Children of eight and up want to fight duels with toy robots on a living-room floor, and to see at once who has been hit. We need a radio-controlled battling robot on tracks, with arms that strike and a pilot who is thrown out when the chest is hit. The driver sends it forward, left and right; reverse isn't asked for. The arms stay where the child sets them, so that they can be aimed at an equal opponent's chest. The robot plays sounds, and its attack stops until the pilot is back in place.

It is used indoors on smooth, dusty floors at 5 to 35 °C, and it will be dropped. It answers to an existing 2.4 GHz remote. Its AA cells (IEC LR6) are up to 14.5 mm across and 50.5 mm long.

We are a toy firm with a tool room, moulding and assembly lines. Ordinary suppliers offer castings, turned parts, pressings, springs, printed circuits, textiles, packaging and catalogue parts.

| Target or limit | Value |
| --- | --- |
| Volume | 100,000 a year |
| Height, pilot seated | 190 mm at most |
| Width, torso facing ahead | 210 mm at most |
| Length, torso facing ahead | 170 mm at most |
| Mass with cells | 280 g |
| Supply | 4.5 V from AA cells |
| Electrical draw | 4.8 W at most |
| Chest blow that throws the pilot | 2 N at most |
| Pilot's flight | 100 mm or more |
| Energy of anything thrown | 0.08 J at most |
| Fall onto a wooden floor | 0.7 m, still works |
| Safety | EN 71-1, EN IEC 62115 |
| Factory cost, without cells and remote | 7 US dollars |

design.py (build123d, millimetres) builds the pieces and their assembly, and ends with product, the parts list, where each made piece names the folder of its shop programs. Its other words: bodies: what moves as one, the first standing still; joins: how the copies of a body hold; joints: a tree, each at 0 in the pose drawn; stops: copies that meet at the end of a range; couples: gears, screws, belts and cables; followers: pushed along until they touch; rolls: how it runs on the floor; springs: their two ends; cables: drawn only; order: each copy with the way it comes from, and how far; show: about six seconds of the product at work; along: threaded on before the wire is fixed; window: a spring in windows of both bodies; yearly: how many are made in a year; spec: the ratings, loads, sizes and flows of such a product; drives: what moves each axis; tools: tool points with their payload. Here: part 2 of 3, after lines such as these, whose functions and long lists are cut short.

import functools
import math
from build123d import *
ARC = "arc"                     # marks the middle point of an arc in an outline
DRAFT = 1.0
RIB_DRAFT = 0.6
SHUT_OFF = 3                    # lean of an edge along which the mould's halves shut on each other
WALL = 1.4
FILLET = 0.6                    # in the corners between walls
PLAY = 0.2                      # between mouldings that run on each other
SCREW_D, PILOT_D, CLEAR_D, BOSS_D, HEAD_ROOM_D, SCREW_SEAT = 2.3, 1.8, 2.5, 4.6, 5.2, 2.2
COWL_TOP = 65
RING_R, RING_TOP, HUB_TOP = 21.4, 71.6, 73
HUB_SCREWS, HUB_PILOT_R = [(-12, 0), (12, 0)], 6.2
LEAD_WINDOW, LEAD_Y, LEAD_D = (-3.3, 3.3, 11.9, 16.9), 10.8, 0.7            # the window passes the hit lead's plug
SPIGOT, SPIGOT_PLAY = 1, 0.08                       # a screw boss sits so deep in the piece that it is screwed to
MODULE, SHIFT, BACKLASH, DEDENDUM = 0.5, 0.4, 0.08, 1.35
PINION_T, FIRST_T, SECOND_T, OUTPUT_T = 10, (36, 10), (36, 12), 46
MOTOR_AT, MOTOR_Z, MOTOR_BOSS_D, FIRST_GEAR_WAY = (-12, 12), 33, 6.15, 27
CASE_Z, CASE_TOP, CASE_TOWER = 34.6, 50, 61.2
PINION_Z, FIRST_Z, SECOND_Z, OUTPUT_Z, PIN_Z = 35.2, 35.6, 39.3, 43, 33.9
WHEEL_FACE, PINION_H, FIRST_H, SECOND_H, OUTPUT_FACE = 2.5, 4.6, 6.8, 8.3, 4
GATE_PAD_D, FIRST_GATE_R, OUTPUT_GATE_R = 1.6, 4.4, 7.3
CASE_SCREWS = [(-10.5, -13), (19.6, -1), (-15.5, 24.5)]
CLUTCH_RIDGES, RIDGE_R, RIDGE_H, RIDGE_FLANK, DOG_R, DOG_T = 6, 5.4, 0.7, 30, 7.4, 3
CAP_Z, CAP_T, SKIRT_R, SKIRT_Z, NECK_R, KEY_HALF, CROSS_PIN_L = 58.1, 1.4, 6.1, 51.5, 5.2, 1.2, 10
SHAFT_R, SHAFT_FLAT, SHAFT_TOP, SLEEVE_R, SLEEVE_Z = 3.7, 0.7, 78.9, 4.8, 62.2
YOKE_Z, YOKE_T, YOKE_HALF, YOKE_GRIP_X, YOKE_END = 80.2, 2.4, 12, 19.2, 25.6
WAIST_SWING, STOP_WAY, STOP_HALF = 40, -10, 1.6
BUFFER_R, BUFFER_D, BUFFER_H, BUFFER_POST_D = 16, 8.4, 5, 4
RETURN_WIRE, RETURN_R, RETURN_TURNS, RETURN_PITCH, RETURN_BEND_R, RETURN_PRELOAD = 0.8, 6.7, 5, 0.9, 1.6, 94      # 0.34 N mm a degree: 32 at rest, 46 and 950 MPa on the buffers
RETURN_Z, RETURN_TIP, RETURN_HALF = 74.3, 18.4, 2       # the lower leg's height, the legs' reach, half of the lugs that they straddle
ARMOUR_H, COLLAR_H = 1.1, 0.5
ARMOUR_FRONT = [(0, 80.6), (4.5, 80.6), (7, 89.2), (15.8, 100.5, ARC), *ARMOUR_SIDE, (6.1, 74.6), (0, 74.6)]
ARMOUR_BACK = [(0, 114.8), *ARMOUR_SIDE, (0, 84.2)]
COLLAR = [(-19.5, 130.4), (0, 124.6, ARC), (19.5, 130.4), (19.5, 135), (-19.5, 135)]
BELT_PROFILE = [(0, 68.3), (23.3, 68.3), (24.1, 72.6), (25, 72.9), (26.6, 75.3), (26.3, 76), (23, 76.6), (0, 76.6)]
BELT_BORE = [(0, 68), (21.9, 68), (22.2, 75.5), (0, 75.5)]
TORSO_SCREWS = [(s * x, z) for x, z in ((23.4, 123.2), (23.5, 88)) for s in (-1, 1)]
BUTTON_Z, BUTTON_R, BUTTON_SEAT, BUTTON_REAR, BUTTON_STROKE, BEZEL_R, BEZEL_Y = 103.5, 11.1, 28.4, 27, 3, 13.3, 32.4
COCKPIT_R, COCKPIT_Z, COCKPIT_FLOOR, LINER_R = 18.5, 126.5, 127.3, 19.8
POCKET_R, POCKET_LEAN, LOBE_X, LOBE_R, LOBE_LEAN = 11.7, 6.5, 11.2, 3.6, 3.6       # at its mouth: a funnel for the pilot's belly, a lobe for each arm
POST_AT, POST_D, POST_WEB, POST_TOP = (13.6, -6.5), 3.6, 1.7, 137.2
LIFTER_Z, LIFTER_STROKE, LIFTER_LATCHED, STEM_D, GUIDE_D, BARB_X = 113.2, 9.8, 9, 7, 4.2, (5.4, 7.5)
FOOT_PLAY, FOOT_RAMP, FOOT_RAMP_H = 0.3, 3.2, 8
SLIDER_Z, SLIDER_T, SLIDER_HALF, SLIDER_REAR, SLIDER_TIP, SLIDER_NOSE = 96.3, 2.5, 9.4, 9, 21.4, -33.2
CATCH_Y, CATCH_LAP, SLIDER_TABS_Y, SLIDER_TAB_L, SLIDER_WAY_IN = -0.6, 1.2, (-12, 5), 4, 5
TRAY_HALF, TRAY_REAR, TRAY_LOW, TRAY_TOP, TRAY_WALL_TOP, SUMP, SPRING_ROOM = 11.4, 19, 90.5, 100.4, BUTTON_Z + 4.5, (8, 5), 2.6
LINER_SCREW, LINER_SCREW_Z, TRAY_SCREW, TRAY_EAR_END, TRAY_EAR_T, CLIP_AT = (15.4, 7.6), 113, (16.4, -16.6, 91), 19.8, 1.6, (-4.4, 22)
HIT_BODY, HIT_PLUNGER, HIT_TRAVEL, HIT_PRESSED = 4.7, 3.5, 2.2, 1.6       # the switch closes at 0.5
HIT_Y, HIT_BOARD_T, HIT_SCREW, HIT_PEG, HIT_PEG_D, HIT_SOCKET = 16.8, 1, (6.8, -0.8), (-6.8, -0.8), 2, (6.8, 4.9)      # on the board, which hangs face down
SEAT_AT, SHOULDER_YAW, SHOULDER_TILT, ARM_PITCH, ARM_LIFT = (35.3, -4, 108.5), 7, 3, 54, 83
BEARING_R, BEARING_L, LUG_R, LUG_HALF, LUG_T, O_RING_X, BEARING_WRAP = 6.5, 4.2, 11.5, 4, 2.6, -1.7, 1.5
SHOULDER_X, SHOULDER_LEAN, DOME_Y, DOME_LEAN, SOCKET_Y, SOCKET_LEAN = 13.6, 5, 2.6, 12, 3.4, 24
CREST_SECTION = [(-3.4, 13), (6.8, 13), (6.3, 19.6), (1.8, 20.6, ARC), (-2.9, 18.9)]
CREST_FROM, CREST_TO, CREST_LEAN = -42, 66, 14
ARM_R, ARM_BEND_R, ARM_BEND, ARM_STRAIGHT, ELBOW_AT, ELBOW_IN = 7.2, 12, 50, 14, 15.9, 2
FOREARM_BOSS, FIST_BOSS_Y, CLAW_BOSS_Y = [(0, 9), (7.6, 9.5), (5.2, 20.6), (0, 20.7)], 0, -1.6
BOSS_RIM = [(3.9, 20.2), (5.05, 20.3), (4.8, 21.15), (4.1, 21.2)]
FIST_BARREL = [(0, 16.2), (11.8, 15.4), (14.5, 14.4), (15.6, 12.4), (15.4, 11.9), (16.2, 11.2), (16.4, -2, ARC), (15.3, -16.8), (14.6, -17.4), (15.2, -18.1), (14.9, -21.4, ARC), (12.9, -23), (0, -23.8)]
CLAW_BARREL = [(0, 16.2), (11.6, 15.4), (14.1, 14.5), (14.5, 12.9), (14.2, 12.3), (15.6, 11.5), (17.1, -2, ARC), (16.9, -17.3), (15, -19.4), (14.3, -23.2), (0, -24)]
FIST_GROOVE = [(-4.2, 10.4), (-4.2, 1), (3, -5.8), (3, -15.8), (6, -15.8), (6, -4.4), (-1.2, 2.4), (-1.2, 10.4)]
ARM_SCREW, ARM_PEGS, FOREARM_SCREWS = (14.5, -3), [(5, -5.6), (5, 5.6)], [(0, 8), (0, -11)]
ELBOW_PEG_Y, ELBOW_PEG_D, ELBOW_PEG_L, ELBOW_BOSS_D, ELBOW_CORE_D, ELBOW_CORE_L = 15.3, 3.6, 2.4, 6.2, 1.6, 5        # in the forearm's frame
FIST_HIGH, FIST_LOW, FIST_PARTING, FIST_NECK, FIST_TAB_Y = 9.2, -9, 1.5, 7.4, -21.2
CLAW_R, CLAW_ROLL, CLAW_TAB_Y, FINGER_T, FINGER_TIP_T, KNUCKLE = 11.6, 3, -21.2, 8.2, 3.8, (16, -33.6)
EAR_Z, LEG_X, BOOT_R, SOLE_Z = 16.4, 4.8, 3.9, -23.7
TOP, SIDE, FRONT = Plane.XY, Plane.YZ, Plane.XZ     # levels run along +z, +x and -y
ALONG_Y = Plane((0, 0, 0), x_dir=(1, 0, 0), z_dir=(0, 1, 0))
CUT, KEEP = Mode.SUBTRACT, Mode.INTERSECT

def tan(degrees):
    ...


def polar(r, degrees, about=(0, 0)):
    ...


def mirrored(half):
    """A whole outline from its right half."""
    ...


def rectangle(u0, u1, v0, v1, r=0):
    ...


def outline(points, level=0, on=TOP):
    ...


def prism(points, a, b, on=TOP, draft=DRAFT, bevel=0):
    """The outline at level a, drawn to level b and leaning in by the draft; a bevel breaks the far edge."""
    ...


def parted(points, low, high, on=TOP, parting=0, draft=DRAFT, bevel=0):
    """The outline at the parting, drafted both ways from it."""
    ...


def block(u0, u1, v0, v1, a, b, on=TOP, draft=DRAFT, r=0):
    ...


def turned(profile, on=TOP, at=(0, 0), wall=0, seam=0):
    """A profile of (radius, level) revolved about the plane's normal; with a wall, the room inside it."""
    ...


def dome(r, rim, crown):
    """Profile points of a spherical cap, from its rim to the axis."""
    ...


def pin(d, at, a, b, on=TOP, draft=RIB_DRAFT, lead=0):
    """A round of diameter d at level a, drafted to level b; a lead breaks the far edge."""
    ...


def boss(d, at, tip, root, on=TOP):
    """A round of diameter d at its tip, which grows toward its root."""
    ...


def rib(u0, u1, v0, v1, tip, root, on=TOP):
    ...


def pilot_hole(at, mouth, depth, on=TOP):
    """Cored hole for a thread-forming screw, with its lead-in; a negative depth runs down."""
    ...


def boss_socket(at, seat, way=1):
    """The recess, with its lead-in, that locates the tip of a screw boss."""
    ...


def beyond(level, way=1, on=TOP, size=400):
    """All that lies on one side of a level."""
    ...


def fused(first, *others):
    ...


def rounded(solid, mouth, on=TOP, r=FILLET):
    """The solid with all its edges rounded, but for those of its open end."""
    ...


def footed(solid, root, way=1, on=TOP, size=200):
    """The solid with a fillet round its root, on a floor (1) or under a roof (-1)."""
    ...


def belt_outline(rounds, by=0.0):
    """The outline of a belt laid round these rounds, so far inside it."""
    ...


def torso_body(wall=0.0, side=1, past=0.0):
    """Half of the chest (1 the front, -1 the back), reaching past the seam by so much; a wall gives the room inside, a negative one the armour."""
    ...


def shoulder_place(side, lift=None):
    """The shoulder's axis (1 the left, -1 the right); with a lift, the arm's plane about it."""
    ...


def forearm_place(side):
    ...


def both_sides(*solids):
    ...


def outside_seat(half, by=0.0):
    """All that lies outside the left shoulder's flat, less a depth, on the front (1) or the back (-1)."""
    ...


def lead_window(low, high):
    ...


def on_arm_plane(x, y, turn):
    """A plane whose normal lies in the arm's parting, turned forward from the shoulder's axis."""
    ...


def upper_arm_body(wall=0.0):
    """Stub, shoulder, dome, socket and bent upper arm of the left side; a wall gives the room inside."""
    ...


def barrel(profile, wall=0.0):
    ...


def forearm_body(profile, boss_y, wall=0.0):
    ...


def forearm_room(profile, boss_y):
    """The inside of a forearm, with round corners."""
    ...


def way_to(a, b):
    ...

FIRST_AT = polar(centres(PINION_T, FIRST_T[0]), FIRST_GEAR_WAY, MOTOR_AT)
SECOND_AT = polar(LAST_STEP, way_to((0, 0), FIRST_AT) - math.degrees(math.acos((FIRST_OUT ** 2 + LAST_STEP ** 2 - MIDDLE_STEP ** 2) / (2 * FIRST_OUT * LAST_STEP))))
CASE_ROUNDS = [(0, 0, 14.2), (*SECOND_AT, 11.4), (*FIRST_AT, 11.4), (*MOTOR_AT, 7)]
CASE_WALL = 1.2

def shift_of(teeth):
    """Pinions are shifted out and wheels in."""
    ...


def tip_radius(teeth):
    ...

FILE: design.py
def gear_teeth(teeth, low, high):
    """Involute teeth of 20 degrees."""
    shift, angle, pitch = shift_of(teeth), math.radians(20), MODULE * teeth / 2
    base, root, tip = pitch * math.cos(angle), pitch - MODULE * (DEDENDUM - shift), tip_radius(teeth)
    involute = lambda a: math.tan(a) - a
    half = lambda r: math.degrees((math.pi / 2 + 2 * shift * math.tan(angle)) / teeth - BACKLASH / 4 / pitch + involute(angle) - involute(math.acos(min(base / r, 1))))
    start = max(base, root)
    flank = [(root, half(start))] * (root < base) + [(start, half(start)), ((start + tip) / 2, half((start + tip) / 2), ARC), (tip, half(tip))]
    points = [(*polar(r, 360 * k / teeth + s * a), *mark) for k in range(teeth) for s in (-1, 1) for r, a, *mark in flank[::-s]]
    return Solid.extrude(Face(outline(points, low)), (0, 0, high - low))


def gate_spots(r):
    return [polar(r, 120 * k + 30) for k in range(3)]


def gear_recess(teeth, hub_r, depth, gate_r):
    """Leaves three pads on the web, for the mould's pin gates; under each gear 1 mm is free for their scars."""
    rim = MODULE * teeth / 2 - 2
    return turned([(hub_r, -1), (rim, -1), (rim - 0.1, depth), (hub_r + 0.1, depth)]).cut(*(boss(GATE_PAD_D, at, 0, depth) for at in gate_spots(gate_r)))


def compound_recess():
    return gear_recess(FIRST_T[0], 2.3, 1.1, FIRST_GATE_R)


def output_recess():
    return gear_recess(OUTPUT_T, 5.2, OUTPUT_FACE - 1.6, OUTPUT_GATE_R)


def make_pinion():
    with BuildPart() as pinion:
        add(gear_teeth(PINION_T, 0, PINION_H))
        add(turned([(0, 0), (1.2, 0), (0.96, 0.3), (0.96, PINION_H), (0, PINION_H)]), mode=CUT)       # 0.08 tight on the motor's knurled 2 mm shaft
    return pinion.part


def compound_gear(teeth, height):
    with BuildPart() as gear:
        add(gear_teeth(teeth[0], 0, WHEEL_FACE))
        add(gear_teeth(teeth[1], WHEEL_FACE, height))
        add(compound_recess(), mode=CUT)
        add(turned([(0, 0), (1.3, 0), (1.05, 0.3), (1.05, height), (0, height)]), mode=CUT)
    return gear.part


def make_first_gear():
    return compound_gear(FIRST_T, FIRST_H)


def make_second_gear():
    return compound_gear(SECOND_T, SECOND_H)


def shaft_r(z):
    return SHAFT_R - (z - OUTPUT_Z) * tan(0.55)


def shaft_section(low, high, play=0.0):
    """The waist shaft with its two flats, between two heights."""
    r = shaft_r(low) + play
    return pin(2 * r, (0, 0), low, high, draft=0.55) & block(-9, 9, SHAFT_FLAT - r, r - SHAFT_FLAT, low, high, draft=0.55)


def clutch_ridges(inner=RIDGE_R - 1, outer=RIDGE_R + 1, grow=0.0):
    """Their flanks run to the axis, and so bear over their whole length."""
    crest, foot = 0.15 + grow, 0.15 + grow + (RIDGE_H + 0.1) / tan(RIDGE_FLANK)
    section = [(-foot, -0.1), (foot, -0.1), (crest, RIDGE_H + grow), (-crest, RIDGE_H + grow)]
    ridge = Solid.make_loft([outline([(u * r / RIDGE_R, v) for u, v in section], r, SIDE) for r in (inner, outer)], ruled=True)
    return [ridge.moved(Rot(0, 0, 360 * k / CLUTCH_RIDGES)) for k in range(CLUTCH_RIDGES)]


def make_output_gear():
    """Runs free on the shaft and drives it through the ridges of the slip clutch."""
    with BuildPart() as gear:
        add(gear_teeth(OUTPUT_T, 0, OUTPUT_FACE))
        add([ridge.moved(Pos(0, 0, OUTPUT_FACE)) for ridge in clutch_ridges()])
        add([output_recess(), pin(2 * SHAFT_R + 0.14, (0, 0), 0, OUTPUT_FACE, draft=0.55)], mode=CUT)
    return gear.part


DOG_Z = OUTPUT_Z + OUTPUT_FACE


CROSS_PIN_Z = CAP_Z + CAP_T + 1


def dog_grooves():
    return clutch_ridges(SHAFT_R - 0.6, DOG_R + 0.4, 0.04)


def between_ridges(solid):
    """Three copies of a solid drawn along +x."""
    return [solid.moved(Rot(0, 0, 180 / CLUTCH_RIDGES + 120 * k)) for k in range(3)]


def make_clutch_dog():
    """Slides freely on the shaft; the cap's keys take its torque at the rim, where they rub least."""
    with BuildPart() as dog:
        add([pin(2 * DOG_R, (0, 0), 0, DOG_T), pin(9.4, (0, 0), DOG_T, DOG_T + 2.5, lead=0.3)])
        add([*dog_grooves(), pin(2 * shaft_r(DOG_Z) + PLAY, (0, 0), 0, DOG_T + 3, draft=0.55)], mode=CUT)
        add(between_ridges(rib(SKIRT_R - 0.15, DOG_R + 1, -KEY_HALF - 0.06, KEY_HALF + 0.06, 0, DOG_T)), mode=CUT)
    return dog.part


def cap_room():
    return boss(2 * SKIRT_R, (0, 0), CAP_Z, DOG_Z)


def make_spring_cap():
    """Keyed to the shaft's flats. The spring presses its slot onto the cross pin, so that the clutch is a closed unit."""
    top, neck, key_tip = CAP_Z + CAP_T, SLEEVE_Z - 0.2, DOG_Z + RIDGE_H + 0.3
    with BuildPart() as cap:
        add(turned([(0, SKIRT_Z), (DOG_R, SKIRT_Z), (DOG_R - 0.09, top), (NECK_R, top), (NECK_R - 0.03, neck - 0.3), (NECK_R - 0.3, neck), (0, neck)]))
        add([key & pin(2 * DOG_R, (0, 0), SKIRT_Z, key_tip) for key in between_ridges(prism(rectangle(3, 10, -KEY_HALF, KEY_HALF), SKIRT_Z, key_tip, draft=RIB_DRAFT, bevel=0.3))])
        add([cap_room(), shaft_section(CAP_Z - 1, neck + 1, 0.04), rib(-NECK_R - 1, NECK_R + 1, -1.03, 1.03, top, neck)], mode=CUT)
    return cap.part


SHAFT_FOOT, SHAFT_FLANGE = CASE_Z + 0.8, OUTPUT_Z - 1.4


def cross_pin_hole(reach=SHAFT_R + 0.5):
    return pin(1.94, (0, CROSS_PIN_Z), -reach, reach, SIDE, 0)


def shaft_hollow():
    return pin(4, (0, 0), SHAFT_FOOT - 1, SHAFT_TOP - 9.6, draft=0.55)


def make_waist_shaft():
    with BuildPart() as shaft:
        add(pin(6.3, (0, 0), SHAFT_FLANGE, SHAFT_FOOT, lead=0.2))
        add(pin(9.8, (0, 0), SHAFT_FLANGE, OUTPUT_Z))
        add(pin(2 * SHAFT_R, (0, 0), OUTPUT_Z, DOG_Z - 0.2, draft=0.55))
        add(shaft_section(DOG_Z - 0.2, SHAFT_TOP) & pin(2 * SHAFT_R + 0.1, (0, 0), OUTPUT_Z, SHAFT_TOP, draft=0.55, lead=0.4))
        add([shaft_hollow(), cross_pin_hole(), pilot_hole((0, 0), SHAFT_TOP, -8)], mode=CUT)
    return shaft.part


def motor_outline(grow=0.0):
    """The can of a 130 motor, 20 x 15."""
    r, flat = 10 + grow, 7.5 + grow
    x = math.sqrt(r * r - flat * flat)
    return [(x, -flat), (r, 0, ARC), (x, flat), (-x, flat), (-r, 0, ARC), (-x, -flat)]


def case_ears(low, high):
    ears = []
    for at in CASE_SCREWS:
        reach = math.dist(at, (0, 8))
        ear = [(reach - 7, -3.6), (reach, -3.6), (reach + 3.6, 0, ARC), (reach, 3.6), (reach - 7, 3.6)]
        ears.append(prism(ear, low, high, draft=0).moved(Pos(0, 8) * Rot(0, 0, way_to((0, 8), at))))
    return ears


def make_lower_case():
    at_motor = Pos(*MOTOR_AT)
    with BuildPart() as case:
        add([prism(belt_outline(CASE_ROUNDS), MOTOR_Z, CASE_Z, draft=0), prism(motor_outline(1.3), MOTOR_Z, CASE_Z, draft=0).moved(at_motor), *case_ears(MOTOR_Z, CASE_Z)])
        add(prism(motor_outline(1.3), MOTOR_Z, MOTOR_Z - 6).moved(at_motor) - prism(motor_outline(0.1), MOTOR_Z, MOTOR_Z - 6, draft=-RIB_DRAFT).moved(at_motor))
        ribs = [(x, s * 8.06) for x in (-4, 4) for s in (1, -1)] + [(s * 10.56, 0) for s in (1, -1)]       # crush ribs, 0.08 tight across the can
        add([pin(1.2, at, MOTOR_Z, MOTOR_Z - 5.5, draft=0, lead=0.3).moved(at_motor) for at in ribs])
        lip = CASE_WALL + 0.1                       # locates the upper case
        add(prism(belt_outline(CASE_ROUNDS, lip), CASE_Z, CASE_Z + 0.8, bevel=0.25) - prism(belt_outline(CASE_ROUNDS, lip + 0.9), CASE_Z, CASE_Z + 1, draft=-DRAFT))
        add([pin(7.1, at, MOTOR_Z, MOTOR_Z - SPIGOT) - boss_socket(at, MOTOR_Z, -1) for at in CASE_SCREWS[:2]])
        add([pin(9.2, (0, 0), CASE_Z, SHAFT_FLANGE - 0.3), pin(4.6, FIRST_AT, CASE_Z, FIRST_Z - 0.1), pin(4, SECOND_AT, CASE_Z, SECOND_Z - 0.1)])
        add(boss(BOSS_D, CASE_SCREWS[2], MOTOR_Z - 6.6, MOTOR_Z))
        add(pin(6.5, (0, 0), SHAFT_FLANGE, CASE_Z), mode=CUT)
        add([pin(2.02, at, SECOND_Z, PIN_Z, draft=0) for at in (FIRST_AT, SECOND_AT)], mode=CUT)
        add([pin(MOTOR_BOSS_D + 0.1, MOTOR_AT, MOTOR_Z, CASE_Z, draft=0), *(pin(CLEAR_D, at, MOTOR_Z, CASE_Z, draft=0) for at in CASE_SCREWS[:2])], mode=CUT)
        add(pilot_hole(CASE_SCREWS[2], CASE_Z, -7.2), mode=CUT)
    return case.part


def upper_case_body(wall=0.0):
    return prism(belt_outline(CASE_ROUNDS, wall), CASE_Z - wall, CASE_TOP - wall).fuse(pin(18.8 - 2 * wall, (0, 0), CASE_TOP - 3, CASE_TOWER - wall, draft=DRAFT))


def pin_seats():
    seat = lambda mouth: [(0, mouth - 0.3), (1.45, mouth - 0.3), (1.45, mouth), (1.02, mouth + 0.6), (1.02, PIN_Z + 16.1), (0, PIN_Z + 16.1)]
    return [turned(seat(top + 0.2), at=at, seam=37) for at, top in ((FIRST_AT, FIRST_Z + FIRST_H), (SECOND_AT, SECOND_Z + SECOND_H))]


def make_upper_case():
    """The clutch passes it with 0.4 to spare: the shaft has two bearings, in the lower case and in the hub."""
    with BuildPart() as case:
        add([upper_case_body(), *case_ears(CASE_Z, CASE_Z + WALL)])
        add(upper_case_body(CASE_WALL), mode=CUT)
        for at, top in ((FIRST_AT, FIRST_Z + FIRST_H), (SECOND_AT, SECOND_Z + SECOND_H)):
            add([boss(4.2, at, top + 0.2, CASE_TOP - 0.5), pin(4.4, at, CASE_TOP - 0.5, PIN_Z + 17.2)])
        add([*pin_seats(), pin(2 * NECK_R + 0.8, (0, 0), CASE_TOWER - 2, CASE_TOWER, draft=0)], mode=CUT)
        add([pin(CLEAR_D, at, CASE_Z, CASE_Z + WALL, draft=0) for at in CASE_SCREWS], mode=CUT)
    return case.part


HUB_SKIRT_R, HUB_R, YOKE_TOP = 18.4, 20.5, YOKE_Z + YOKE_T
BUFFER_AT = polar(BUFFER_R, STOP_WAY + WAIST_SWING + math.degrees(math.asin((BUFFER_D / 2 + STOP_HALF) / BUFFER_R)))
BUFFERS = [(s * BUFFER_AT[0], BUFFER_AT[1]) for s in (1, -1)]


def make_waist_ring():
    with BuildPart() as ring:
        add(turned([(RING_R - 1.3, COWL_TOP), (RING_R, COWL_TOP), (RING_R - 0.1, RING_TOP), (HUB_SKIRT_R + 0.15, RING_TOP), (HUB_SKIRT_R + 0.15, RING_TOP - 1.2), (RING_R - 1.4, RING_TOP - 1.2)]))
        add(block(-1.5, 1.5, -HUB_SKIRT_R - 1, -HUB_SKIRT_R + 1.1, RING_TOP - 1.2, RING_TOP))       # key
    return ring.part


def hub_wells():
    return [pin(HEAD_ROOM_D, at, HUB_TOP + 1, COWL_TOP + WALL) for at in HUB_SCREWS]


def buffer_post_cores():
    return [pin(1.8, at, RING_TOP, HUB_TOP + BUFFER_H - 1) for at in BUFFERS]


def make_waist_hub():
    """Stands on the cowl: journal for the yoke, a lug for the return spring, and posts for the buffers."""
    bore, spring_seat = SLEEVE_R + 0.15, RETURN_Z - RETURN_WIRE / 2
    with BuildPart() as hub:
        add(turned([(bore + 0.1, COWL_TOP - 1.3), (HUB_PILOT_R - 0.2, COWL_TOP - 1.3), (HUB_PILOT_R, COWL_TOP - 1), (HUB_PILOT_R + 0.1, RING_TOP), (HUB_SKIRT_R - 1.3, RING_TOP), (HUB_SKIRT_R - 1.2, COWL_TOP + 0.1),
                    (HUB_SKIRT_R - 0.1, COWL_TOP + 0.1), (HUB_SKIRT_R, RING_TOP), (HUB_R, RING_TOP), (HUB_R, HUB_TOP), (bore, HUB_TOP)]))
        add([boss(7.4, at, COWL_TOP, RING_TOP) for at in HUB_SCREWS])
        add(turned([(RETURN_R - 0.8, HUB_TOP), (RETURN_R + 0.8, HUB_TOP), (RETURN_R + 0.7, spring_seat), (RETURN_R - 0.5, spring_seat)]))
        add(prism(rectangle(-RETURN_HALF, RETURN_HALF, 1 - RETURN_TIP, 3.6 - RETURN_TIP), HUB_TOP, YOKE_Z - 0.3, draft=0.55, bevel=0.3))
        add([pin(BUFFER_POST_D, at, HUB_TOP, HUB_TOP + BUFFER_H + 0.4, lead=0.4) for at in BUFFERS])
        add([*hub_wells(), *buffer_post_cores(), *(pin(CLEAR_D, at, COWL_TOP, HUB_TOP, draft=0) for at in HUB_SCREWS)], mode=CUT)
        add([lead_window(RING_TOP, HUB_TOP), block(-LEAD_D, LEAD_D, LEAD_Y - 0.6, LEAD_WINDOW[2] + 1, RING_TOP, HUB_TOP, draft=0)], mode=CUT)       # the slot grips the hit lead
        add(rib(-1.6, 1.6, -HUB_SKIRT_R - 1, -HUB_SKIRT_R + 2, RING_TOP, COWL_TOP), mode=CUT)      # keyway for the ring
    return hub.part


def make_buffer():
    """A soft sleeve, stretched onto its post; it ends the swing."""
    with BuildPart() as buffer:
        with BuildSketch():
            Circle(BUFFER_D / 2)
            Circle(BUFFER_POST_D / 2 - 0.2, mode=CUT)
        extrude(amount=BUFFER_H)
    return buffer.part


def make_yoke():
    """Keyed to the shaft; its wings lie in the torso's grooves. Its three lugs clear the hub by 0.3, and land on it in a fall."""
    shoulder, lug_end = YOKE_GRIP_X - 0.2, HUB_TOP + 0.3
    wing = [(shoulder, -YOKE_HALF - 2), (shoulder, -YOKE_HALF), (YOKE_END - 2.8, -YOKE_HALF), (YOKE_END, 0, ARC), (YOKE_END - 2.8, YOKE_HALF), (shoulder, YOKE_HALF), (shoulder, YOKE_HALF + 2)]
    with BuildPart() as yoke:
        add(prism(mirrored([(0, -YOKE_HALF - 2), *wing, (15, YOKE_HALF + 2), (9, 7.4), (0, 7.4)]), YOKE_Z, YOKE_TOP, draft=0))
        add([boss(11.3, (0, 0), HUB_TOP, YOKE_Z), pin(2 * SLEEVE_R + 0.06, (0, 0), HUB_TOP, SLEEVE_Z, draft=0.55, lead=0.2), pin(2 * RETURN_R + 1, (0, 0), YOKE_Z, YOKE_Z - 0.7)])
        add(prism(rectangle(-RETURN_HALF, RETURN_HALF, -YOKE_HALF - 2, -11), YOKE_Z, lug_end, draft=0.55, bevel=0.4))      # between the return spring's legs
        add(both_sides(rib(12.4, 18.4, 0.05 - STOP_HALF, STOP_HALF - 0.05, lug_end, YOKE_Z).moved(Rot(0, 0, STOP_WAY))))
        add([shaft_section(SLEEVE_Z - 1, SHAFT_TOP, 0.04), pin(CLEAR_D, (0, 0), SHAFT_TOP - 1, YOKE_TOP, draft=0), yoke_well()], mode=CUT)
    return yoke.part


def yoke_well():
    return pin(HEAD_ROOM_D - 0.2, (0, 0), YOKE_TOP, SHAFT_TOP + 1.6)


RETURN_LEG_X = RETURN_HALF + RETURN_WIRE / 2
RETURN_LAP = math.degrees(math.asin((RETURN_LEG_X - RETURN_BEND_R) / (RETURN_R + RETURN_BEND_R)))      # each end of the coil runs so far past the middle
RETURN_BEND_AT = polar(RETURN_R + RETURN_BEND_R, RETURN_LAP - 90)
RETURN_TIPS = [(-RETURN_LEG_X, -RETURN_TIP, RETURN_Z), (RETURN_LEG_X, -RETURN_TIP, RETURN_Z + RETURN_PITCH * (RETURN_TURNS + RETURN_LAP / 180))]


def make_return_spring():
    """Its crossed legs pinch the lugs of hub and yoke, and either swing winds it tighter."""
    with BuildPart() as spring:
        with BuildSketch(TOP.offset(RETURN_Z - RETURN_WIRE / 2)):
            Circle(RETURN_R + RETURN_WIRE / 2)
            Circle(RETURN_R - RETURN_WIRE / 2, mode=CUT)
        extrude(amount=RETURN_TIPS[1][2] - RETURN_Z + RETURN_WIRE)
        for s, tip in zip((-1, 1), RETURN_TIPS):
            bend = [(s * u, v, tip[2]) for u, v in (polar(RETURN_BEND_R, a, RETURN_BEND_AT) for a in (0, 35, 70))]
            path = Wire([Edge.make_line(tip, bend[0]), Edge.make_three_point_arc(*bend)])
            add(Solid.sweep(Face(Wire.make_circle(RETURN_WIRE / 2, Plane(tip, z_dir=(0, 1, 0)))), path))
    return spring.part


# ---------------------------------------------------------------- torso
SLIDER_MID = SLIDER_Z + SLIDER_T / 2
LINER_FLANGE_Z = COCKPIT_Z - 1.3
TRAY_SCREWS = [(s * TRAY_SCREW[0], *TRAY_SCREW[1:]) for s in (1, -1)]
TONGUE_HALF, LUG_X = BEARING_R + 1.6, -BEARING_L - 0.3


def sloped(z, way):
    """All above (1) or below (-1) a height that closes in from the seam by the draft."""
    return prism(mirrored([(0, z), (50, z - way * 50 * tan(RIB_DRAFT)), (50, z + way * 30), (0, z + way * 30)]), -50, 50, SIDE, 0)


@functools.cache
def torso_room(half, wall=WALL):
    return torso_body(wall, half, 1).cut(*both_sides(outside_seat(half, wall))).cut(sloped(COCKPIT_Z + 0.05 + WALL - wall, 1))


def shoulder_bores(half):
    """The bearing of each shoulder lies ahead of the seam: the front wraps past its axis, so that the arm's ring snaps in, and a tongue of the back closes it."""
    bore = pin(2 * BEARING_R, (0, 0), -BEARING_L - 3, 3, SIDE, 0)
    if half > 0:
        bore += prism([(BEARING_WRAP, -TONGUE_HALF), (9, -TONGUE_HALF - 0.4), (9, TONGUE_HALF + 0.4), (BEARING_WRAP, TONGUE_HALF)], -BEARING_L - 3, 3, SIDE, 0)
    return both_sides(bore.moved(shoulder_place(1)))


def torso_openings(half):
    """For the waist and the cockpit."""
    return [turned(BELT_BORE, seam=90 * half), pin(2 * COCKPIT_R, (0, 0), COCKPIT_Z - 2, 140, draft=0)]


def yoke_grip(half):
    """Two shelves, tied to the wall all along, hold the yoke's wing between them; a web ends the groove, and another ties them to the screw boss."""
    groove, (x, z) = (YOKE_Z - 0.17, YOKE_TOP + 0.17), TORSO_SCREWS[-1]
    shelves = rib(YOKE_GRIP_X, 35, YOKE_Z - 1.6, YOKE_TOP + 1.6, 0, half * 30, FRONT)
    web = rib(x - 0.6, x + 0.6, YOKE_TOP + 1, z, 0, half * 30, FRONT) if half > 0 else rib(x - 2.7, 35, YOKE_TOP + 1, z - 1.5, 0, half * 30, FRONT)
    return (shelves + web).cut(block(0, 40, *groove, 0, half * (YOKE_HALF + 0.04), FRONT, RIB_DRAFT), block(YOKE_GRIP_X + 1.3, 40, *groove, 0, half * 30, FRONT, RIB_DRAFT))


def torso_shell(half, armour):
    """What the front (1) and the back (-1) share: skin, armour, collar, belt, and the ribs that grip the yoke and the liner."""
    with BuildPart() as shell:
        add(torso_body(0, half))
        add(torso_body(-ARMOUR_H, half) & prism(mirrored(armour), 0, half * 40, FRONT, RIB_DRAFT))
        add(torso_body(-COLLAR_H, half) & prism(COLLAR, 0, half * 40, FRONT, RIB_DRAFT))
        add((turned(BELT_PROFILE, seam=90 * half) & beyond(0, half, FRONT)) - sloped(BELT_PROFILE[0][1] + 0.01, -1))
        add(both_sides(outside_seat(half)), mode=CUT)
        add(torso_room(half), mode=CUT)
        ledge = rib(11.4, 12.5, LINER_FLANGE_Z - 3, LINER_FLANGE_Z - 0.08, half * 13, half * 35, FRONT)
        add([solid & torso_room(half, WALL / 2) for solid in both_sides(yoke_grip(half), ledge)])
    return shell.part


def button_bore():
    return pin(2 * (BUTTON_R + PLAY) + 0.1, (0, BUTTON_Z), BUTTON_SEAT - 1, BEZEL_Y + 1, FRONT)

def make_torso_front():
    lug, z = (shoulder_place(1, ARM_LIFT) * Pos(LUG_X, -LUG_R, 0)).position, SEAT_AT[2]      # the stop lug's corner, with the arm up
    with BuildPart() as front:
        add(torso_shell(1, ARMOUR_FRONT))
        add(turned([(0, BUTTON_SEAT), (BEZEL_R, BUTTON_SEAT), (BEZEL_R + 0.05, 30), (BUTTON_R + 0.9, BEZEL_Y), (0, BEZEL_Y)], FRONT, (0, BUTTON_Z)))
        bearing = rib(25, 40, z - 9.8, z + 9.8, 0, 25, FRONT) & beyond(-BEARING_L, 1, SIDE, 40).moved(shoulder_place(1))
        upper_stop = rib(lug.X - LUG_T, 40, lug.Z + 0.05, lug.Z + 2.3, -lug.Y - 2, 30, FRONT)
        add([solid & torso_room(1, WALL / 2) for solid in both_sides(bearing, upper_stop)])
        add([boss(BOSS_D, at, -0.8, 30, FRONT) & torso_room(1, WALL / 2) for at in TORSO_SCREWS])
        add([pilot_hole(at, -0.8, 16, FRONT) for at in TORSO_SCREWS], mode=CUT)
        for x, y, z in TRAY_SCREWS:
            add(boss(BOSS_D, (x, z), -y, 32, FRONT) & torso_room(1, WALL / 2))
            add(pilot_hole((x, z), -y, 7.4, FRONT), mode=CUT)
        add([*torso_openings(1), *shoulder_bores(1), button_bore()], mode=CUT)
    return front.part


def screw_well(at, way, on):
    """The tunnel that a screw's head goes down, from outside to its seat."""
    return boss(HEAD_ROOM_D - 0.3, at, way * SCREW_SEAT, way * 40, on)


def screw_passage(at, way, on):
    """The recess for the other half's boss, and the screw's clearance hole."""
    return [pin(BOSS_D + 0.16, at, -way, way * 0.8, on, 0), pin(CLEAR_D, at, 0, way * 3, on, 0)]


def make_torso_back():
    z = SEAT_AT[2]
    with BuildPart() as back:
        add(torso_shell(-1, ARMOUR_BACK))
        inner = SEAT_AT[0] - BEARING_L + 1.6
        lower_stop = rib(SEAT_AT[0] + LUG_X - LUG_T, 40, z - 11, z - 8.8, 0, -25, FRONT) & beyond(LUG_HALF + 0.04, 1, ALONG_Y, 40).moved(shoulder_place(1))
        add([solid & torso_room(-1, WALL / 2) for solid in both_sides(rib(inner, 40, z - 9.8, z + 9.8, 0, -25, FRONT), lower_stop)])
        tongue = prism([(BEARING_WRAP + 0.05, 0.1 - TONGUE_HALF), (6, -0.1 - TONGUE_HALF), (6, TONGUE_HALF + 0.1), (BEARING_WRAP + 0.05, TONGUE_HALF - 0.1)], -BEARING_L, -0.05, SIDE, 0).moved(shoulder_place(1))
        add(both_sides(tongue & block(inner, 45, z - 20, z + 20, 0, 9, FRONT)))
        bosses = [boss(7.2, at, 0, -35, FRONT) for at in TORSO_SCREWS]
        props = both_sides(rib(TRAY_HALF, TRAY_HALF + WALL, TRAY_LOW, TRAY_TOP, -TRAY_REAR - WALL - 0.05, -36, FRONT))      # take a blow on the button from the ejector's tray
        add([solid & torso_room(-1, WALL / 2) for solid in (*bosses, *props)])
        add([solid for at in TORSO_SCREWS for solid in (screw_well(at, -1, FRONT), *screw_passage(at, -1, FRONT))], mode=CUT)
        add([*torso_openings(-1), *shoulder_bores(-1)], mode=CUT)
    return back.part


def button_body(wall=0.0):
    rear = BUTTON_REAR - 2 * wall
    return turned([(0, rear), (BUTTON_R, rear), (BUTTON_R - 0.1, 33.6), (BUTTON_R - 1, 34.8), *dome(BUTTON_R - 1.6, 34.8, 36.9)], FRONT, wall=wall, seam=70)


def make_button():
    drop = SLIDER_MID - BUTTON_Z
    with BuildPart() as button:
        add([button_body(), pin(2 * BUTTON_R + 2.2, (0, 0), BUTTON_REAR, BUTTON_SEAT - PLAY, FRONT)])
        rim = turned([(BUTTON_R - 1.9, 33.8), (BUTTON_R - 0.3, 33.8), (BUTTON_R - 0.9, 35.4), (BUTTON_R - 1.4, 35.4), (BUTTON_R - 1.9, 34.6)], FRONT, seam=70)
        add(rim - rib(-3, 3, 5, 15, 33, 36, FRONT))       # notched at the top
        add(button_body(1.3), mode=CUT)
        add(rib(-4.1, 4.1, -BUTTON_R, drop + SLIDER_T / 2 + 1.1, BUTTON_REAR, 38, FRONT) & button_body(0.6))      # socket for the slider
        add(block(-3, 3, drop - SLIDER_T / 2 - 0.02, drop + SLIDER_T / 2 + 0.02, BUTTON_REAR, -SLIDER_NOSE, FRONT, RIB_DRAFT), mode=CUT)
    return button.part


# ---------------------------------------------------------------- ejector: liner, lifter, latch and tray make one closed unit
POSTS, LINER_SCREWS = ([(s * x, s * y) for s in (1, -1)] for x, y in (POST_AT, LINER_SCREW))
LIFTER_LOW, BARB_Z = LIFTER_Z - WALL, SLIDER_Z + LIFTER_LATCHED
TRAY_Z, TRAY_FRONT, SUMP_Z = SLIDER_Z - WALL, BUTTON_STROKE - BUTTON_REAR, YOKE_TOP + 1.6
STEM_STOP_Z = SUMP_Z + 2
HIT_PLACE = Pos(0, HIT_Y, LIFTER_Z + HIT_BODY + HIT_PLUNGER - HIT_PRESSED) * Rot(0, 180, 0)


def make_slider():
    """Its two shoulders hold the lifter's barbs down, one on each side of the spring. Greased, it lets go at 1.2 N."""
    tab, front = TRAY_HALF - PLAY, TRAY_FRONT + WALL
    tabs = [p for y in SLIDER_TABS_Y for p in ((SLIDER_HALF, y), (tab, y), (tab, y + SLIDER_TAB_L), (SLIDER_HALF, y + SLIDER_TAB_L))][:-1]
    with BuildPart() as slider:
        with BuildSketch():
            Polygon(*mirrored([(0, SLIDER_NOSE), (2.6, SLIDER_NOSE), (2.98, SLIDER_NOSE + 0.8), (2.98, front), (5, front), (5, -17), *tabs, (1.5, SLIDER_REAR),
                               (1.5, SLIDER_TIP - 0.5), (1, SLIDER_TIP), (0, SLIDER_TIP)]), align=None)
            Polygon(*mirrored([(0, -8.2), (BARB_X[1] + 0.4, -8.2), (BARB_X[1] + 0.4, CATCH_Y), (5, CATCH_Y), (5, 3.4), (3.4, 5), (0, 5)]), align=None, mode=CUT)
        extrude(amount=SLIDER_T)
    return slider.part


def tray_lips():
    """From and to in y. The slider is laid in behind them, further back than the button lets it go, and its spring pushes it under."""
    return [(y - 0.5, y + SLIDER_WAY_IN - PLAY) for y in SLIDER_TABS_Y]


def tray_cores():
    """What the mould forms from below: the windows under the lips, the wells for the liner's screws, and the hollow of the guide."""
    windows = [block(SLIDER_HALF + 0.1, TRAY_HALF + 0.15, a - 0.15, b + 0.15, TRAY_Z - FILLET - 0.1, SLIDER_Z + SLIDER_T + 0.15) for a, b in tray_lips()]
    return [*both_sides(*windows), *(pin(HEAD_ROOM_D - 0.2, at, TRAY_Z, LINER_SCREW_Z - 1.6, draft=0.55) for at in LINER_SCREWS), pin(2, (0, 0), YOKE_TOP, SLIDER_Z, draft=0.55)]


def sump_room():
    return rounded(rib(-SUMP[0], SUMP[0], -SUMP[1], SUMP[1], SUMP_Z, SLIDER_Z + 1), SLIDER_Z + 1)


def tray_rooms():
    """Over and under the floor. Their corners are round, but where the slider's tabs run, its shoulders stop and its spring lies."""
    upper, lower = (rib(-x, x, TRAY_FRONT + WALL, TRAY_REAR, floor, end) for x, floor, end in ((TRAY_HALF, SLIDER_Z, TRAY_WALL_TOP), (TRAY_HALF + 0.2, TRAY_Z, TRAY_LOW)))
    runs = [(-15, 15, y - 0.5, y + SLIDER_TAB_L + SLIDER_WAY_IN + PLAY) for y in SLIDER_TABS_Y]
    shoulders, spring = (-5.4, 5.4, TRAY_FRONT, 0), (-SPRING_ROOM, SPRING_ROOM, 0, TRAY_REAR + 1)
    square = [room & block(*span, TRAY_LOW, TRAY_TOP, draft=0) for room, spans in ((upper, (*runs, shoulders, spring)), (lower, (spring,))) for span in spans]
    return [rounded(upper, TRAY_WALL_TOP), rounded(lower, TRAY_LOW), *square]


def make_tray():
    """Seats the ejector spring, guides lifter and slider, and stops the button on its front wall. It stands 0.15 over the yoke."""
    half, rear, wall_top = TRAY_HALF + WALL, TRAY_REAR + WALL, TRAY_WALL_TOP
    (x, y, z), (clip_x, clip_y) = TRAY_SCREW, CLIP_AT
    with BuildPart() as tray:
        add(parted(rectangle(-half, half, TRAY_FRONT, rear), TRAY_LOW, wall_top, parting=TRAY_Z, draft=RIB_DRAFT))
        add(prism([(TRAY_FRONT + 2, wall_top), (TRAY_FRONT + 11, TRAY_TOP), (rear + 1, TRAY_TOP), (rear + 1, wall_top)], -half - 1, half + 1, SIDE, 0), mode=CUT)
        add(tray_rooms(), mode=CUT)
        add([rib(-3.2, 3.2, TRAY_FRONT - 1, TRAY_FRONT + 3, SLIDER_Z, wall_top), rib(-1.65, 1.65, TRAY_REAR - 1, rear + 1, SLIDER_Z, wall_top)], mode=CUT)      # for the slider's nose and tail
        add(block(-SPRING_ROOM, SPRING_ROOM, SLIDER_REAR - 0.5, TRAY_REAR, TRAY_Z, SLIDER_Z, draft=0), mode=CUT)      # for the button spring
        add(both_sides(*(block(SLIDER_HALF + 0.25, TRAY_HALF + 0.5, a, b, SLIDER_Z + SLIDER_T + 0.15, TRAY_TOP) for a, b in tray_lips())))
        sump = block(-SUMP[0] - WALL, SUMP[0] + WALL, -SUMP[1] - WALL, SUMP[1] + WALL, TRAY_Z, YOKE_TOP + 0.15, draft=RIB_DRAFT)
        add(footed(rounded(sump, TRAY_Z, r=FILLET + WALL), TRAY_Z, -1))
        add(sump_room(), mode=CUT)
        add([pin(STEM_D + 0.4, (0, 0), SUMP_Z, STEM_STOP_Z, lead=0.3), pin(GUIDE_D, (0, 0), STEM_STOP_Z, LIFTER_LOW - LIFTER_STROKE - 0.5, draft=0.55, lead=0.7)])
        add([pin(7.6, at, TRAY_Z, LINER_SCREW_Z + SPIGOT, draft=0.55) for at in LINER_SCREWS])
        ear = block(half - 0.5, TRAY_EAR_END, y, y + TRAY_EAR_T, TRAY_Z, z - 3, draft=0.55) - fused(pin(CLEAR_D, (x, z), -y + 1, -y - 3, FRONT, 0), rib(x - CLEAR_D / 2, x + CLEAR_D / 2, y - 1, y + 3, z, z - 4))
        add(both_sides(ear, prism([(half - 0.5, y), (TRAY_EAR_END, y), (TRAY_EAR_END, y + TRAY_EAR_T), (half - 0.5, y + 4.6)], TRAY_Z, SLIDER_Z, draft=0)))
        fillet([edge for edge in tray.edges() if abs(abs(edge.center().X) - half) < 0.1 and abs(edge.center().Y - y - TRAY_EAR_T / 2) < TRAY_EAR_T and abs((edge % 0.5).Z) > 0.9], FILLET)      # the ears' roots
        clip = block(clip_x - 2.4, clip_x + 2.4, rear - 0.5, clip_y + 2, TRAY_Z, SLIDER_Z, draft=0)       # grips the hit lead
        add(clip - block(clip_x - LEAD_D, clip_x + LEAD_D, clip_y - 0.6, clip_y + 3, TRAY_Z, SLIDER_Z, draft=0))
        add([*tray_cores(), *(hole for at in LINER_SCREWS for hole in (boss_socket(at, LINER_SCREW_Z), pin(CLEAR_D, at, LINER_SCREW_Z - 2, LINER_SCREW_Z, draft=0)))], mode=CUT)
    return tray.part


def pocket(wall=0.0, top=COCKPIT_FLOOR):
    """The pilot's pocket; its arms key it, face ahead. With a wall, the outside."""
    r = LOBE_R + wall
    lobes = [(LOBE_X, -r), (LOBE_X + r, 0, ARC), (LOBE_X, r), (-LOBE_X, r), (-LOBE_X - r, 0, ARC), (-LOBE_X, -r)]
    return fused(pin(2 * (POCKET_R + wall), (0, 0), COCKPIT_FLOOR, LIFTER_Z, draft=POCKET_LEAN), prism(lobes, COCKPIT_FLOOR, LIFTER_Z, draft=LOBE_LEAN)) & beyond(top, -1)


def post_holes():
    return [pin(POST_D + 0.4, at, LIFTER_Z, COCKPIT_FLOOR, draft=0.55) for at in POSTS]


HIT_BOARD_TOP = HIT_PLACE.position.Z + HIT_BOARD_T
HIT_SCREW_AT, HIT_PEG_AT = ((-u, HIT_Y + v) for u, v in (HIT_SCREW, HIT_PEG))


def liner_pilots():
    return [*(pilot_hole(at, LINER_SCREW_Z, 11) for at in LINER_SCREWS), pilot_hole(HIT_SCREW_AT, HIT_BOARD_TOP, 5.5)]


def make_liner():
    with BuildPart() as liner:
        add(turned([(0, LINER_FLANGE_Z), (LINER_R, LINER_FLANGE_Z), (LINER_R, COCKPIT_Z - 0.2), (COCKPIT_R - 0.1, COCKPIT_Z - 0.2), (COCKPIT_R - 0.1, COCKPIT_FLOOR), (0, COCKPIT_FLOOR)]))
        add(footed(pocket(1.2, LINER_FLANGE_Z), LINER_FLANGE_Z, -1))
        add([rib(-5, 0, -2.2, 2.2, LIFTER_Z, LINER_FLANGE_Z).moved(Pos(*at) * Rot(0, 0, way_to((0, 0), at))) for at in POSTS])
        bosses = [*((POST_D + 2.6, at, LIFTER_Z) for at in POSTS), *((BOSS_D, at, LINER_SCREW_Z) for at in LINER_SCREWS), (BOSS_D, HIT_SCREW_AT, HIT_BOARD_TOP), (3.4, HIT_PEG_AT, HIT_BOARD_TOP)]
        add([footed(boss(*sizes, LINER_FLANGE_Z), LINER_FLANGE_Z, -1) & pin(2 * LINER_R, (0, 0), LINER_FLANGE_Z, LIFTER_Z - 1) for sizes in bosses])
        add(pin(HIT_PEG_D - 0.1, HIT_PEG_AT, HIT_BOARD_TOP, HIT_BOARD_TOP - 1.8, lead=0.3))
        add([pocket(), *post_holes(), *liner_pilots()], mode=CUT)
    return liner.part


def barb_windows():
    """Their three free sides lean, for the steel that reaches through them."""
    back, top = CATCH_Y - 0.1, LIFTER_Z + 1
    return both_sides(block(*BARB_X, back, CATCH_Y + CATCH_LAP + 0.2, BARB_Z, top, draft=-SHUT_OFF) & rib(0, 12, back, 5, BARB_Z, top))


def ramp_hollows():
    return [block(-4.4, 4.4, s * 5.4, s * 7.1, LIFTER_LOW, LIFTER_Z + 3, draft=3) for s in (1, -1)]


def foot_ramp(inner, half):
    """Drawn along +y; it leads a boot down to its place."""
    top, outer = LIFTER_Z + FOOT_RAMP_H, inner + FOOT_RAMP + 0.8
    ramp = [(inner, LIFTER_Z), (outer, LIFTER_Z), (outer - 0.1, top), (inner + FOOT_RAMP, top), (inner + 0.05, LIFTER_Z + 2.4)]
    return prism(ramp, -half, half, SIDE, 0) & block(-half, half, 0, 20, LIFTER_Z, top, draft=RIB_DRAFT)


def make_lifter():
    """Only its two posts show. Four ramps hold the pilot's boots, the hollow stem runs on the tray's guide, and the tab works the hit switch."""
    foot, back, (x, y) = STEM_STOP_Z + LIFTER_STROKE, CATCH_Y - 0.1, POST_AT
    tip = POST_D / 2 - (POST_TOP - LIFTER_Z) * tan(0.55)
    with BuildPart() as lifter:
        rounds = [(s * u, s * v, 2.4) for s in (1, -1) for u, v in ((x, y), (11.2, 0), (4.8, -y))]
        add([prism(belt_outline(rounds), LIFTER_LOW, LIFTER_Z, draft=0), block(-2.5, 2.5, 0, HIT_Y + 2.5, LIFTER_LOW, LIFTER_Z, draft=0, r=1)])
        cross = fused(*(block(-3, 3, -POST_WEB / 2, POST_WEB / 2, LIFTER_Z, POST_TOP, draft=0.55).moved(Rot(0, 0, a)) for a in (0, 90)))
        post = turned([(0, LIFTER_Z), (POST_D / 2, LIFTER_Z), (tip, POST_TOP - 1.3), (tip - 0.2, POST_TOP - 0.6, ARC), (tip - 0.65, POST_TOP), (0, POST_TOP)], seam=45) & cross
        add([post.moved(Pos(*at)) for at in POSTS])
        add([foot_ramp(BOOT_R + FOOT_PLAY, LEG_X + 0.7).moved(Rot(0, 0, a)) for a in (0, 180)])
        add([foot_ramp(LEG_X + BOOT_R + FOOT_PLAY, 1.2).moved(Rot(0, 0, a)) for a in (90, 270)])
        add(pin(STEM_D + 0.3, (0, 0), LIFTER_LOW, foot, draft=0.55, lead=0.3))
        add([pin(GUIDE_D + 0.24, (0, 0), foot, LIFTER_LOW, draft=0.55), pin(GUIDE_D + 1, (0, 0), foot, foot + 0.5, draft=45)], mode=CUT)
        barb = [(back - 2, LIFTER_LOW), (back - 1.8, BARB_Z - 4.4), (back - 0.6, BARB_Z - 4.4), (CATCH_Y + CATCH_LAP, BARB_Z - 0.6), (CATCH_Y + CATCH_LAP, BARB_Z), (back, BARB_Z), (back, LIFTER_LOW)]
        add(both_sides(prism(barb, 4, 9, SIDE, 0) & block(*BARB_X, -9, 9, LIFTER_LOW, BARB_Z - 5, draft=RIB_DRAFT)))
        add([*barb_windows(), *ramp_hollows()], mode=CUT)
    return lifter.part


# ---------------------------------------------------------------- arms; half 1 is the top, -1 the bottom
def peg_bore():
    return pin(4.8, (0, 0), -BEARING_L - 4, 3, SIDE, 0)


def stop_lug():
    """On the bottom half. With the arm down, its flat meets the end of a rib of the torso's back squarely."""
    down = 270 - ARM_PITCH
    flat = polar(LUG_HALF, down + 90)
    sector = [(-5, 0), (-LUG_R, 0), polar(LUG_R, down - 8), polar(LUG_R - 0.6, down, flat), polar(4, down, flat)]
    return prism(sector, LUG_X - LUG_T - 1, LUG_X + 1, SIDE, 0) & block(LUG_X - LUG_T, LUG_X, -15, 5, 0, -15, draft=RIB_DRAFT)


def elbow_pin_hole(half):
    return pin((BOSS_D if half > 0 else 7.2) + 0.38, FOREARM_SCREWS[0], 0, half * (ARM_R + 1), draft=0).moved(forearm_place(1))


def joining_boss(at, half, clip):
    """The top half's screw boss, or the bottom half's tunnel."""
    return (boss(BOSS_D, at, -0.8, 25) if half > 0 else boss(7.2, at, 0, -25)) & clip


def joining_holes(at, half, depth):
    return [pilot_hole(at, -0.8, depth)] if half > 0 else [screw_well(at, -1, TOP), *screw_passage(at, -1, TOP)]


@functools.cache
def upper_arm(half):
    journal, flange, groove = BEARING_R - PLAY, -BEARING_L - 0.2, BEARING_R - 1.2
    with BuildPart() as arm:
        add(upper_arm_body())
        crest = Solid.revolve(Face(outline(CREST_SECTION)), CREST_TO - CREST_FROM, Axis.X)
        add(crest.moved(Pos(SHOULDER_X, 0, 0) * Rot(0, 0, -CREST_LEAN) * Rot(CREST_FROM, 0, 0)))
        peg = [(0, flange - LUG_T - 0.6), (8.4, flange - LUG_T - 0.2), (8.4, flange - 0.1), (journal, flange), (journal, O_RING_X - 1.05), (groove, O_RING_X - 0.95), (groove, O_RING_X + 0.95), (journal, O_RING_X + 1.05), (journal, 1), (0, 1)]
        add([turned(peg, on_arm_plane(0, 0, 0)), stop_lug()])
        add([upper_arm_body(WALL), peg_bore()], mode=CUT)
        add(beyond(0, half), mode=KEEP)
        clip = upper_arm_body(WALL / 2)
        add([joining_boss(ARM_SCREW, half, clip), rib(ARM_SCREW[0] - 0.5, ARM_SCREW[0] + 0.5, -25, 25, half * 1.5, half * 25) & clip])
        add([boss(4.2, at, 0, half * 14) & clip for at in ARM_PEGS])
        elbow = tuple((forearm_place(1) * Pos(0, ELBOW_PEG_Y)).position)[:2]        # this peg keeps the halves from sliding on each other when the forearm levers on them
        add(boss(ELBOW_BOSS_D, elbow, 0, half * 14) & clip)
        if half > 0:
            add([pin(2.2, at, -1, 3, draft=0) for at in ARM_PEGS], mode=CUT)
            add(pin(ELBOW_PEG_D + PLAY, elbow, 0, ELBOW_CORE_L), mode=CUT)
        else:
            add([pin(2, at, 0, 2.4, draft=0, lead=0.3) for at in ARM_PEGS])
            add(pin(ELBOW_PEG_D, elbow, 0, ELBOW_PEG_L, draft=0, lead=0.3))
            add(pin(ELBOW_CORE_D, elbow, ELBOW_PEG_L, -ELBOW_CORE_L), mode=CUT)
        add([*joining_holes(ARM_SCREW, half, 15), elbow_pin_hole(half)], mode=CUT)
    return arm.part


def make_left_arm_top():
    return upper_arm(1)


def make_left_arm_bottom():
    return upper_arm(-1)


def make_right_arm_top():
    return mirror(upper_arm(1), about=SIDE)


def make_right_arm_bottom():
    return mirror(upper_arm(-1), about=SIDE)


def elbow_hole():
    return pin(2 * ARM_R + 0.1, (0, 0), 12.5, 20, ALONG_Y, 0)


def hand_tabs(neck, y, grow=0.0):
    return parted(rectangle(-neck - 1.6 - grow, neck + 1.6 + grow, y - 0.7 - grow, y + 0.7 + grow), -2.6 - grow, 2.6 + grow, draft=0)


def fist_socket():
    return [parted(rectangle(-FIST_NECK - 0.1, FIST_NECK + 0.1, FIST_TAB_Y - 5, FIST_TAB_Y + 5), FIST_LOW - 0.1, FIST_HIGH + 0.1), hand_tabs(FIST_NECK, FIST_TAB_Y, 0.05)]


def claw_socket():
    return [pin(2 * CLAW_R + 0.2, (0, 0), -27, -17, ALONG_Y, 0), hand_tabs(CLAW_R, CLAW_TAB_Y, 0.05)]


def forearm(profile, boss_y, half, tab_y, socket, raised=(), sunk=()):
    with BuildPart() as arm:
        add(forearm_body(profile, boss_y))
        add([*raised, *(turned(BOSS_RIM, on_arm_plane(0, boss_y, turn), seam=90) for turn in (0, 180))])
        add([*sunk, forearm_room(profile, boss_y)], mode=CUT)
        add(beyond(0, half), mode=KEEP)
        clip = barrel(profile, WALL / 2)
        add([rib(s * 6.4, s * 20, tab_y + 0.75, tab_y + 1.75, 0, half * 20) & clip for s in (1, -1)])
        add([joining_boss(at, half, clip) for at in FOREARM_SCREWS])
        add([*socket, elbow_hole(), *(hole for at in FOREARM_SCREWS for hole in joining_holes(at, half, 13.6))], mode=CUT)
    return arm.part


def make_fist_forearm_top():
    return forearm(FIST_BARREL, FIST_BOSS_Y, 1, FIST_TAB_Y, fist_socket(), sunk=[prism(FIST_GROOVE, 10, 20, draft=0) - barrel(FIST_BARREL, 0.35)])


def make_fist_forearm_bottom():
    return forearm(FIST_BARREL, FIST_BOSS_Y, -1, FIST_TAB_Y, fist_socket())


def make_claw_forearm_top():
    plate = barrel(CLAW_BARREL, -0.45) & prism(rectangle(-11, 11, -13.4, 9.6, 4.6), 8, 20)
    catch = prism([(-4.6, -22.9), (4.6, -22.9), (3.6, -18.8), (-3.6, -18.8)], 12.6, 15.3, bevel=0.4)
    return forearm(CLAW_BARREL, CLAW_BOSS_Y, 1, CLAW_TAB_Y, claw_socket(), raised=[plate, catch])


def make_claw_forearm_bottom():
    return forearm(CLAW_BARREL, CLAW_BOSS_Y, -1, CLAW_TAB_Y, claw_socket())


PALM = [(-7.4, -24), (12, -24), (14.8, -28.8), (14, -33.4), (9, -37.4), (3.8, -37), (4, -31.2), (-5, -27.4)]
PALM_STEP = [(-9, -23.4), (3.2, -23.4), (10.2, -32), (10.2, -39), (-9, -39)]
KNUCKLE_AT, THUMB_AT = (12.6, -32.4), (-6.6, -27.4)
FINGER_JOINTS = [[(6.6, -38.1), (9.6, -34.3), (16, -34), (16, -37.8), (9.6, -44.7), (4.6, -41.3)], [(5.2, -40.9), (9.7, -44.1), (9.1, -44.8), (-1.2, -47.7), (-1.5, -47.2), (-0.9, -42.5)],
                 [(-0.4, -42.8), (-0.9, -47.2), (-1.5, -47.6), (-6.3, -43.8), (-6, -41.9), (-4.2, -40.9)]]
THUMB_JOINTS = [[(-9.2, -28.4), (-12.5, -35.2), (-11.9, -35.7), (-5.2, -36.3), (-4.7, -35.8), (-5, -29.2)], [(-11.8, -35.2), (-12.3, -35.8), (-9.2, -40.6), (-6.6, -39.7), (-4.8, -37.9), (-5.3, -35.7)]]


def fist_cores():
    """The fist is cored out from below."""
    top = FIST_HIGH - 1.8
    palm = [(-5.6, FIST_TAB_Y + 0.6), (5.6, FIST_TAB_Y + 0.6), (5.6, -25.6), (11, -25.6), (13, -29.2), (12.4, -32.6), (8.4, -35.8), (5.6, -35.6), (5.8, -30), (-3.6, -26)]
    fingers = [(10.8, -36.4), (14.2, -35.6), (14.2, -37.2), (8.6, -43.2), (-0.8, -45.9), (-4.5, -43.2), (-4, -42.5), (-0.9, -44.1), (6, -42.1), (8, -38.8)]
    thumb = [(-8.1, -30.4), (-10.6, -35.4), (-8.6, -38.7), (-6.6, -37.2), (-6.6, -30.6)]
    return [prism(palm, FIST_LOW - 1, top), prism(fingers, FIST_LOW - 1, top, draft=RIB_DRAFT), prism(thumb, FIST_PARTING - 1, top), pin(3.2, THUMB_AT, FIST_PARTING - 1, top - 1.4)]


def make_fist():
    with BuildPart() as fist:
        add(parted(rectangle(-FIST_NECK, FIST_NECK, FIST_TAB_Y - 3.6, FIST_TAB_Y + 2), FIST_LOW, FIST_HIGH, parting=FIST_PARTING))
        add(hand_tabs(FIST_NECK, FIST_TAB_Y))
        add(parted(PALM, FIST_LOW, FIST_HIGH, parting=FIST_PARTING, bevel=0.5))
        add(prism(PALM_STEP, FIST_HIGH - 0.6, FIST_HIGH + 1, draft=-10), mode=CUT)
        add(turned([(0, FIST_LOW + 0.3), (3, FIST_LOW + 0.3), (3.5, FIST_LOW + 0.9), (3.7, FIST_PARTING), (3.5, FIST_HIGH + 0.6), (3.1, FIST_HIGH + 1), (2.1, FIST_HIGH + 1), (1.9, FIST_HIGH + 0.6), (1.5, FIST_HIGH + 0.6),
                    (1.3, FIST_HIGH + 1), (0, FIST_HIGH + 1)], at=KNUCKLE_AT))
        add([parted(joint, FIST_LOW + 0.1 * k + 0.1, FIST_HIGH - 0.1 * k - 0.2, parting=FIST_PARTING, bevel=0.3) for k, joint in enumerate(FINGER_JOINTS)])
        add(pin(6.6, THUMB_AT, FIST_PARTING, FIST_HIGH - 1.2, lead=0.6, draft=DRAFT))
        add([prism(joint, FIST_PARTING, FIST_HIGH - 0.4 - 0.1 * k, bevel=0.3) for k, joint in enumerate(THUMB_JOINTS)])
        add(fist_cores(), mode=CUT)
    return fist.part


FINGER_ROOT_R, FINGER_ROOT_Y, FINGER_GATE_R = 4.4, -24.2, 7.6
FINGER_WAYS = [CLAW_ROLL + 90 + 120 * k for k in range(3)]


def claw_cores():
    """The hub is cored out from behind."""
    lobes = [pin(3.6, (7.6, 0), CLAW_TAB_Y + 2, -28.6, ALONG_Y).moved(Rot(0, way + 60, 0)) for way in FINGER_WAYS]
    return [pin(2 * CLAW_R - 2.8, (0, 0), CLAW_TAB_Y + 2, FINGER_ROOT_Y + WALL, ALONG_Y), pin(5.8, (0, 0), CLAW_TAB_Y + 2, -31.4, ALONG_Y), *lobes]


def make_claw_hub():
    rear = CLAW_TAB_Y + 0.7
    with BuildPart() as hub:
        add(turned([(0, rear), (CLAW_R, rear), *dome(CLAW_R - 0.1, -26, -33.2)], ALONG_Y))
        add(hand_tabs(CLAW_R, CLAW_TAB_Y))
        add([rib(FINGER_ROOT_R - 0.02, 15, -FINGER_T / 2 - 0.02, FINGER_T / 2 + 0.02, FINGER_ROOT_Y + 0.15, -36, ALONG_Y).moved(Rot(0, way, 0)) for way in FINGER_WAYS], mode=CUT)
        add(claw_cores(), mode=CUT)
        add([pin(3.2, (FINGER_GATE_R, 0), FINGER_ROOT_Y, FINGER_ROOT_Y + WALL, ALONG_Y, SHUT_OFF).moved(Rot(0, way, 0)) for way in FINGER_WAYS], mode=CUT)      # for the fingers' gate scars
    return hub.part
